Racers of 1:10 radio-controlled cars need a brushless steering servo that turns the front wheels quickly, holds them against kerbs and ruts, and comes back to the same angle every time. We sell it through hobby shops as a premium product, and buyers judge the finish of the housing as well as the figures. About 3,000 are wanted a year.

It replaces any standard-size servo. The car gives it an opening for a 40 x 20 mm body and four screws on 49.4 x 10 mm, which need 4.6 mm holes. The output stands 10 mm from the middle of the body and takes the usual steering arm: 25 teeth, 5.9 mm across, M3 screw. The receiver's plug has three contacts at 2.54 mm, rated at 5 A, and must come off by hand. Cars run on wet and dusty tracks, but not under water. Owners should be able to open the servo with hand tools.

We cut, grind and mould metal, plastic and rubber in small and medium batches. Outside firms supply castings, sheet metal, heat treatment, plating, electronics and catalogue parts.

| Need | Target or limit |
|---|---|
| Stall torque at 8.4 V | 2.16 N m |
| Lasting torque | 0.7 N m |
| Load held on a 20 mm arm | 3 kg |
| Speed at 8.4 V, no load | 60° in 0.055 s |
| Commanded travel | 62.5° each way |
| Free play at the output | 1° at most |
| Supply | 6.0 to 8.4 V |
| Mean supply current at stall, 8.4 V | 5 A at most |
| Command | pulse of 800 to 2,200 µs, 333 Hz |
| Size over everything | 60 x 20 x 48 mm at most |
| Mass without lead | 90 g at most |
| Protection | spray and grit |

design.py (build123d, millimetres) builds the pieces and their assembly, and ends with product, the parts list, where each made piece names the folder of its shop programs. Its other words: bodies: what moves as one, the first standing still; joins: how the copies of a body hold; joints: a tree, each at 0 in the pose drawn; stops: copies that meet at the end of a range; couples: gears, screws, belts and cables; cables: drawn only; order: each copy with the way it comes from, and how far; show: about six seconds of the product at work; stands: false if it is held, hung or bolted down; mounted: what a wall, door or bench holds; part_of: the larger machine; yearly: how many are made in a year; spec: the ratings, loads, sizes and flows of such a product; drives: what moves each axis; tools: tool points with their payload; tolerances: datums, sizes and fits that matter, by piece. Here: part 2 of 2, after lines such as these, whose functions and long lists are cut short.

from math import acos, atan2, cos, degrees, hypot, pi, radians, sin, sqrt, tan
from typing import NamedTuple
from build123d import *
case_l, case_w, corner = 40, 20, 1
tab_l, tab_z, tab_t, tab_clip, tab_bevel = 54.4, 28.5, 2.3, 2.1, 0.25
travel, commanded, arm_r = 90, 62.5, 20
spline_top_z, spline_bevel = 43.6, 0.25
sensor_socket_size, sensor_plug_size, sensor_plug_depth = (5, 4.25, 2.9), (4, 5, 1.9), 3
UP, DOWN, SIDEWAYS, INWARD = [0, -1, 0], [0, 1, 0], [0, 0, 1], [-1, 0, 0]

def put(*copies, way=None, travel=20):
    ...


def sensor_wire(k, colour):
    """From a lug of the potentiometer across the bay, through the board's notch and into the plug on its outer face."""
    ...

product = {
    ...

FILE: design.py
    # Power: 6.0 to 8.4 V from the lead socket's middle contact, through the fuse (F1), to the bridge and the regulator.
    #        +3V3, 40 mA, from the regulator (U2), for controller (U1), current amplifier (U3), Hall sensors, thermistor and potentiometer.
    # Motor: three phase pins soldered into the six-MOSFET bridge (Q1 to Q6); five Hall pins soldered in beside them, to U1.
    # Winding current: a shunt (R15) in the bridge's return, through its amplifier (U3) to U1, which ends each pulse at the limit, in braking too.
    # Motor heat: a thermistor (R17) under the motor's end, between its phase pins, to U1.
    # Potentiometer: three wires and a keyed plug to the sensor socket (J2) on the board's outer face, to U1's converter.
    # Command pulse: the lead socket's third contact, to U1's timer. No brake, fan or stop button: the supply is cut.
    "cables": [sensor_wire(k, colour) for k, colour in ((1, "red"), (0, "white"), (-1, "black"))],
    "order": [
        put("Middle case-1"),
        put("Bush-1", "Thrust washer-1", way=UP),
        put("Case seal-1", way=UP),
        put("Case seal-2", way=DOWN),
        {"group": "first gear", "steps": [put("First pinion-1"), put("First wheel-1", way=DOWN, travel=5)]},
        put("@first gear", way=SIDEWAYS),
        put("Long pin-1", way=UP),
        {"group": "motor", "steps": [put("Motor stator-1", "Motor rotor-1"), put("Motor pinion-1", way=UP, travel=5)]},
        put("@motor", way=DOWN, travel=25),
        put("Potentiometer-1", "Potentiometer shaft-1", way=DOWN, travel=30),
        put(*[f"Small screw-{k}" for k in (1, 2, 3, 4)], way=UP),
        {"group": "board", "steps": [put("Board-1"), put("Fuse-1", way=UP, travel=5), put("Lead socket-1", "Sensor socket-1", way=DOWN, travel=5)]},
        put("@board", way=DOWN),
        put("Small screw-5", "Small screw-6", way=DOWN),
        {"put": ["Sensor plug-1"], "path": [[0, 0, -sensor_plug_depth - 0.5], [0, 5, 0]]},
        {"group": "second gear", "steps": [put("Bell wheel-1"), put("Second pinion-1", way=UP, travel=5)]},
        put("@second gear", way=UP),
        put("Shim-1", way=UP),
        # The potentiometer is driven to mid travel, and the output goes on with its lug toward the near tab.
        {"group": "output", "steps": [put("Output shaft-1"), put("Lower bearing inner-1", "Lower bearing outer-1", way=DOWN, travel=5)]},
        put("@output", way=UP),
        {"group": "third gear", "steps": [put("Third pinion-1"), put("Third wheel-1", way=UP, travel=5)]},
        put("@third gear", way=UP),
        {"group": "top", "steps": [
            put("Top case-1"), put("Bush-2", "Bush-3", "Shaft seal-1", way=DOWN),
            put("Upper bearing inner-1", "Upper bearing outer-1", way=DOWN)]},
        put("@top", way=UP, travel=25),
        {"group": "cover", "steps": [put("Bottom cover-1"), put("Grommet-1", way=INWARD, travel=5), put("Heat pad-1", way=UP, travel=8)]},
        put("@cover", way=DOWN, travel=10),
        put(*[f"Case screw-{k}" for k in (1, 2, 3, 4)], way=DOWN, travel=30),
    ],
    "show": [{"move": {"output": angle}, "seconds": seconds} for angle, seconds in ((commanded, 1), (-commanded, 1.4), (travel, 1.4), (-travel, 1.4), (0, 0.8))],
    # In use it is screwed to the chassis by its tabs.
    "stands": False,
    "mounted": ["Top case-1"],
    "part_of": "radio-controlled car",
    "spec": {"grams": 80, "size": [tab_l, spline_top_z, case_w], "volts": 8.4,
             "loads": [{"joint": "output", "newton_metres": 2.16}]},
}
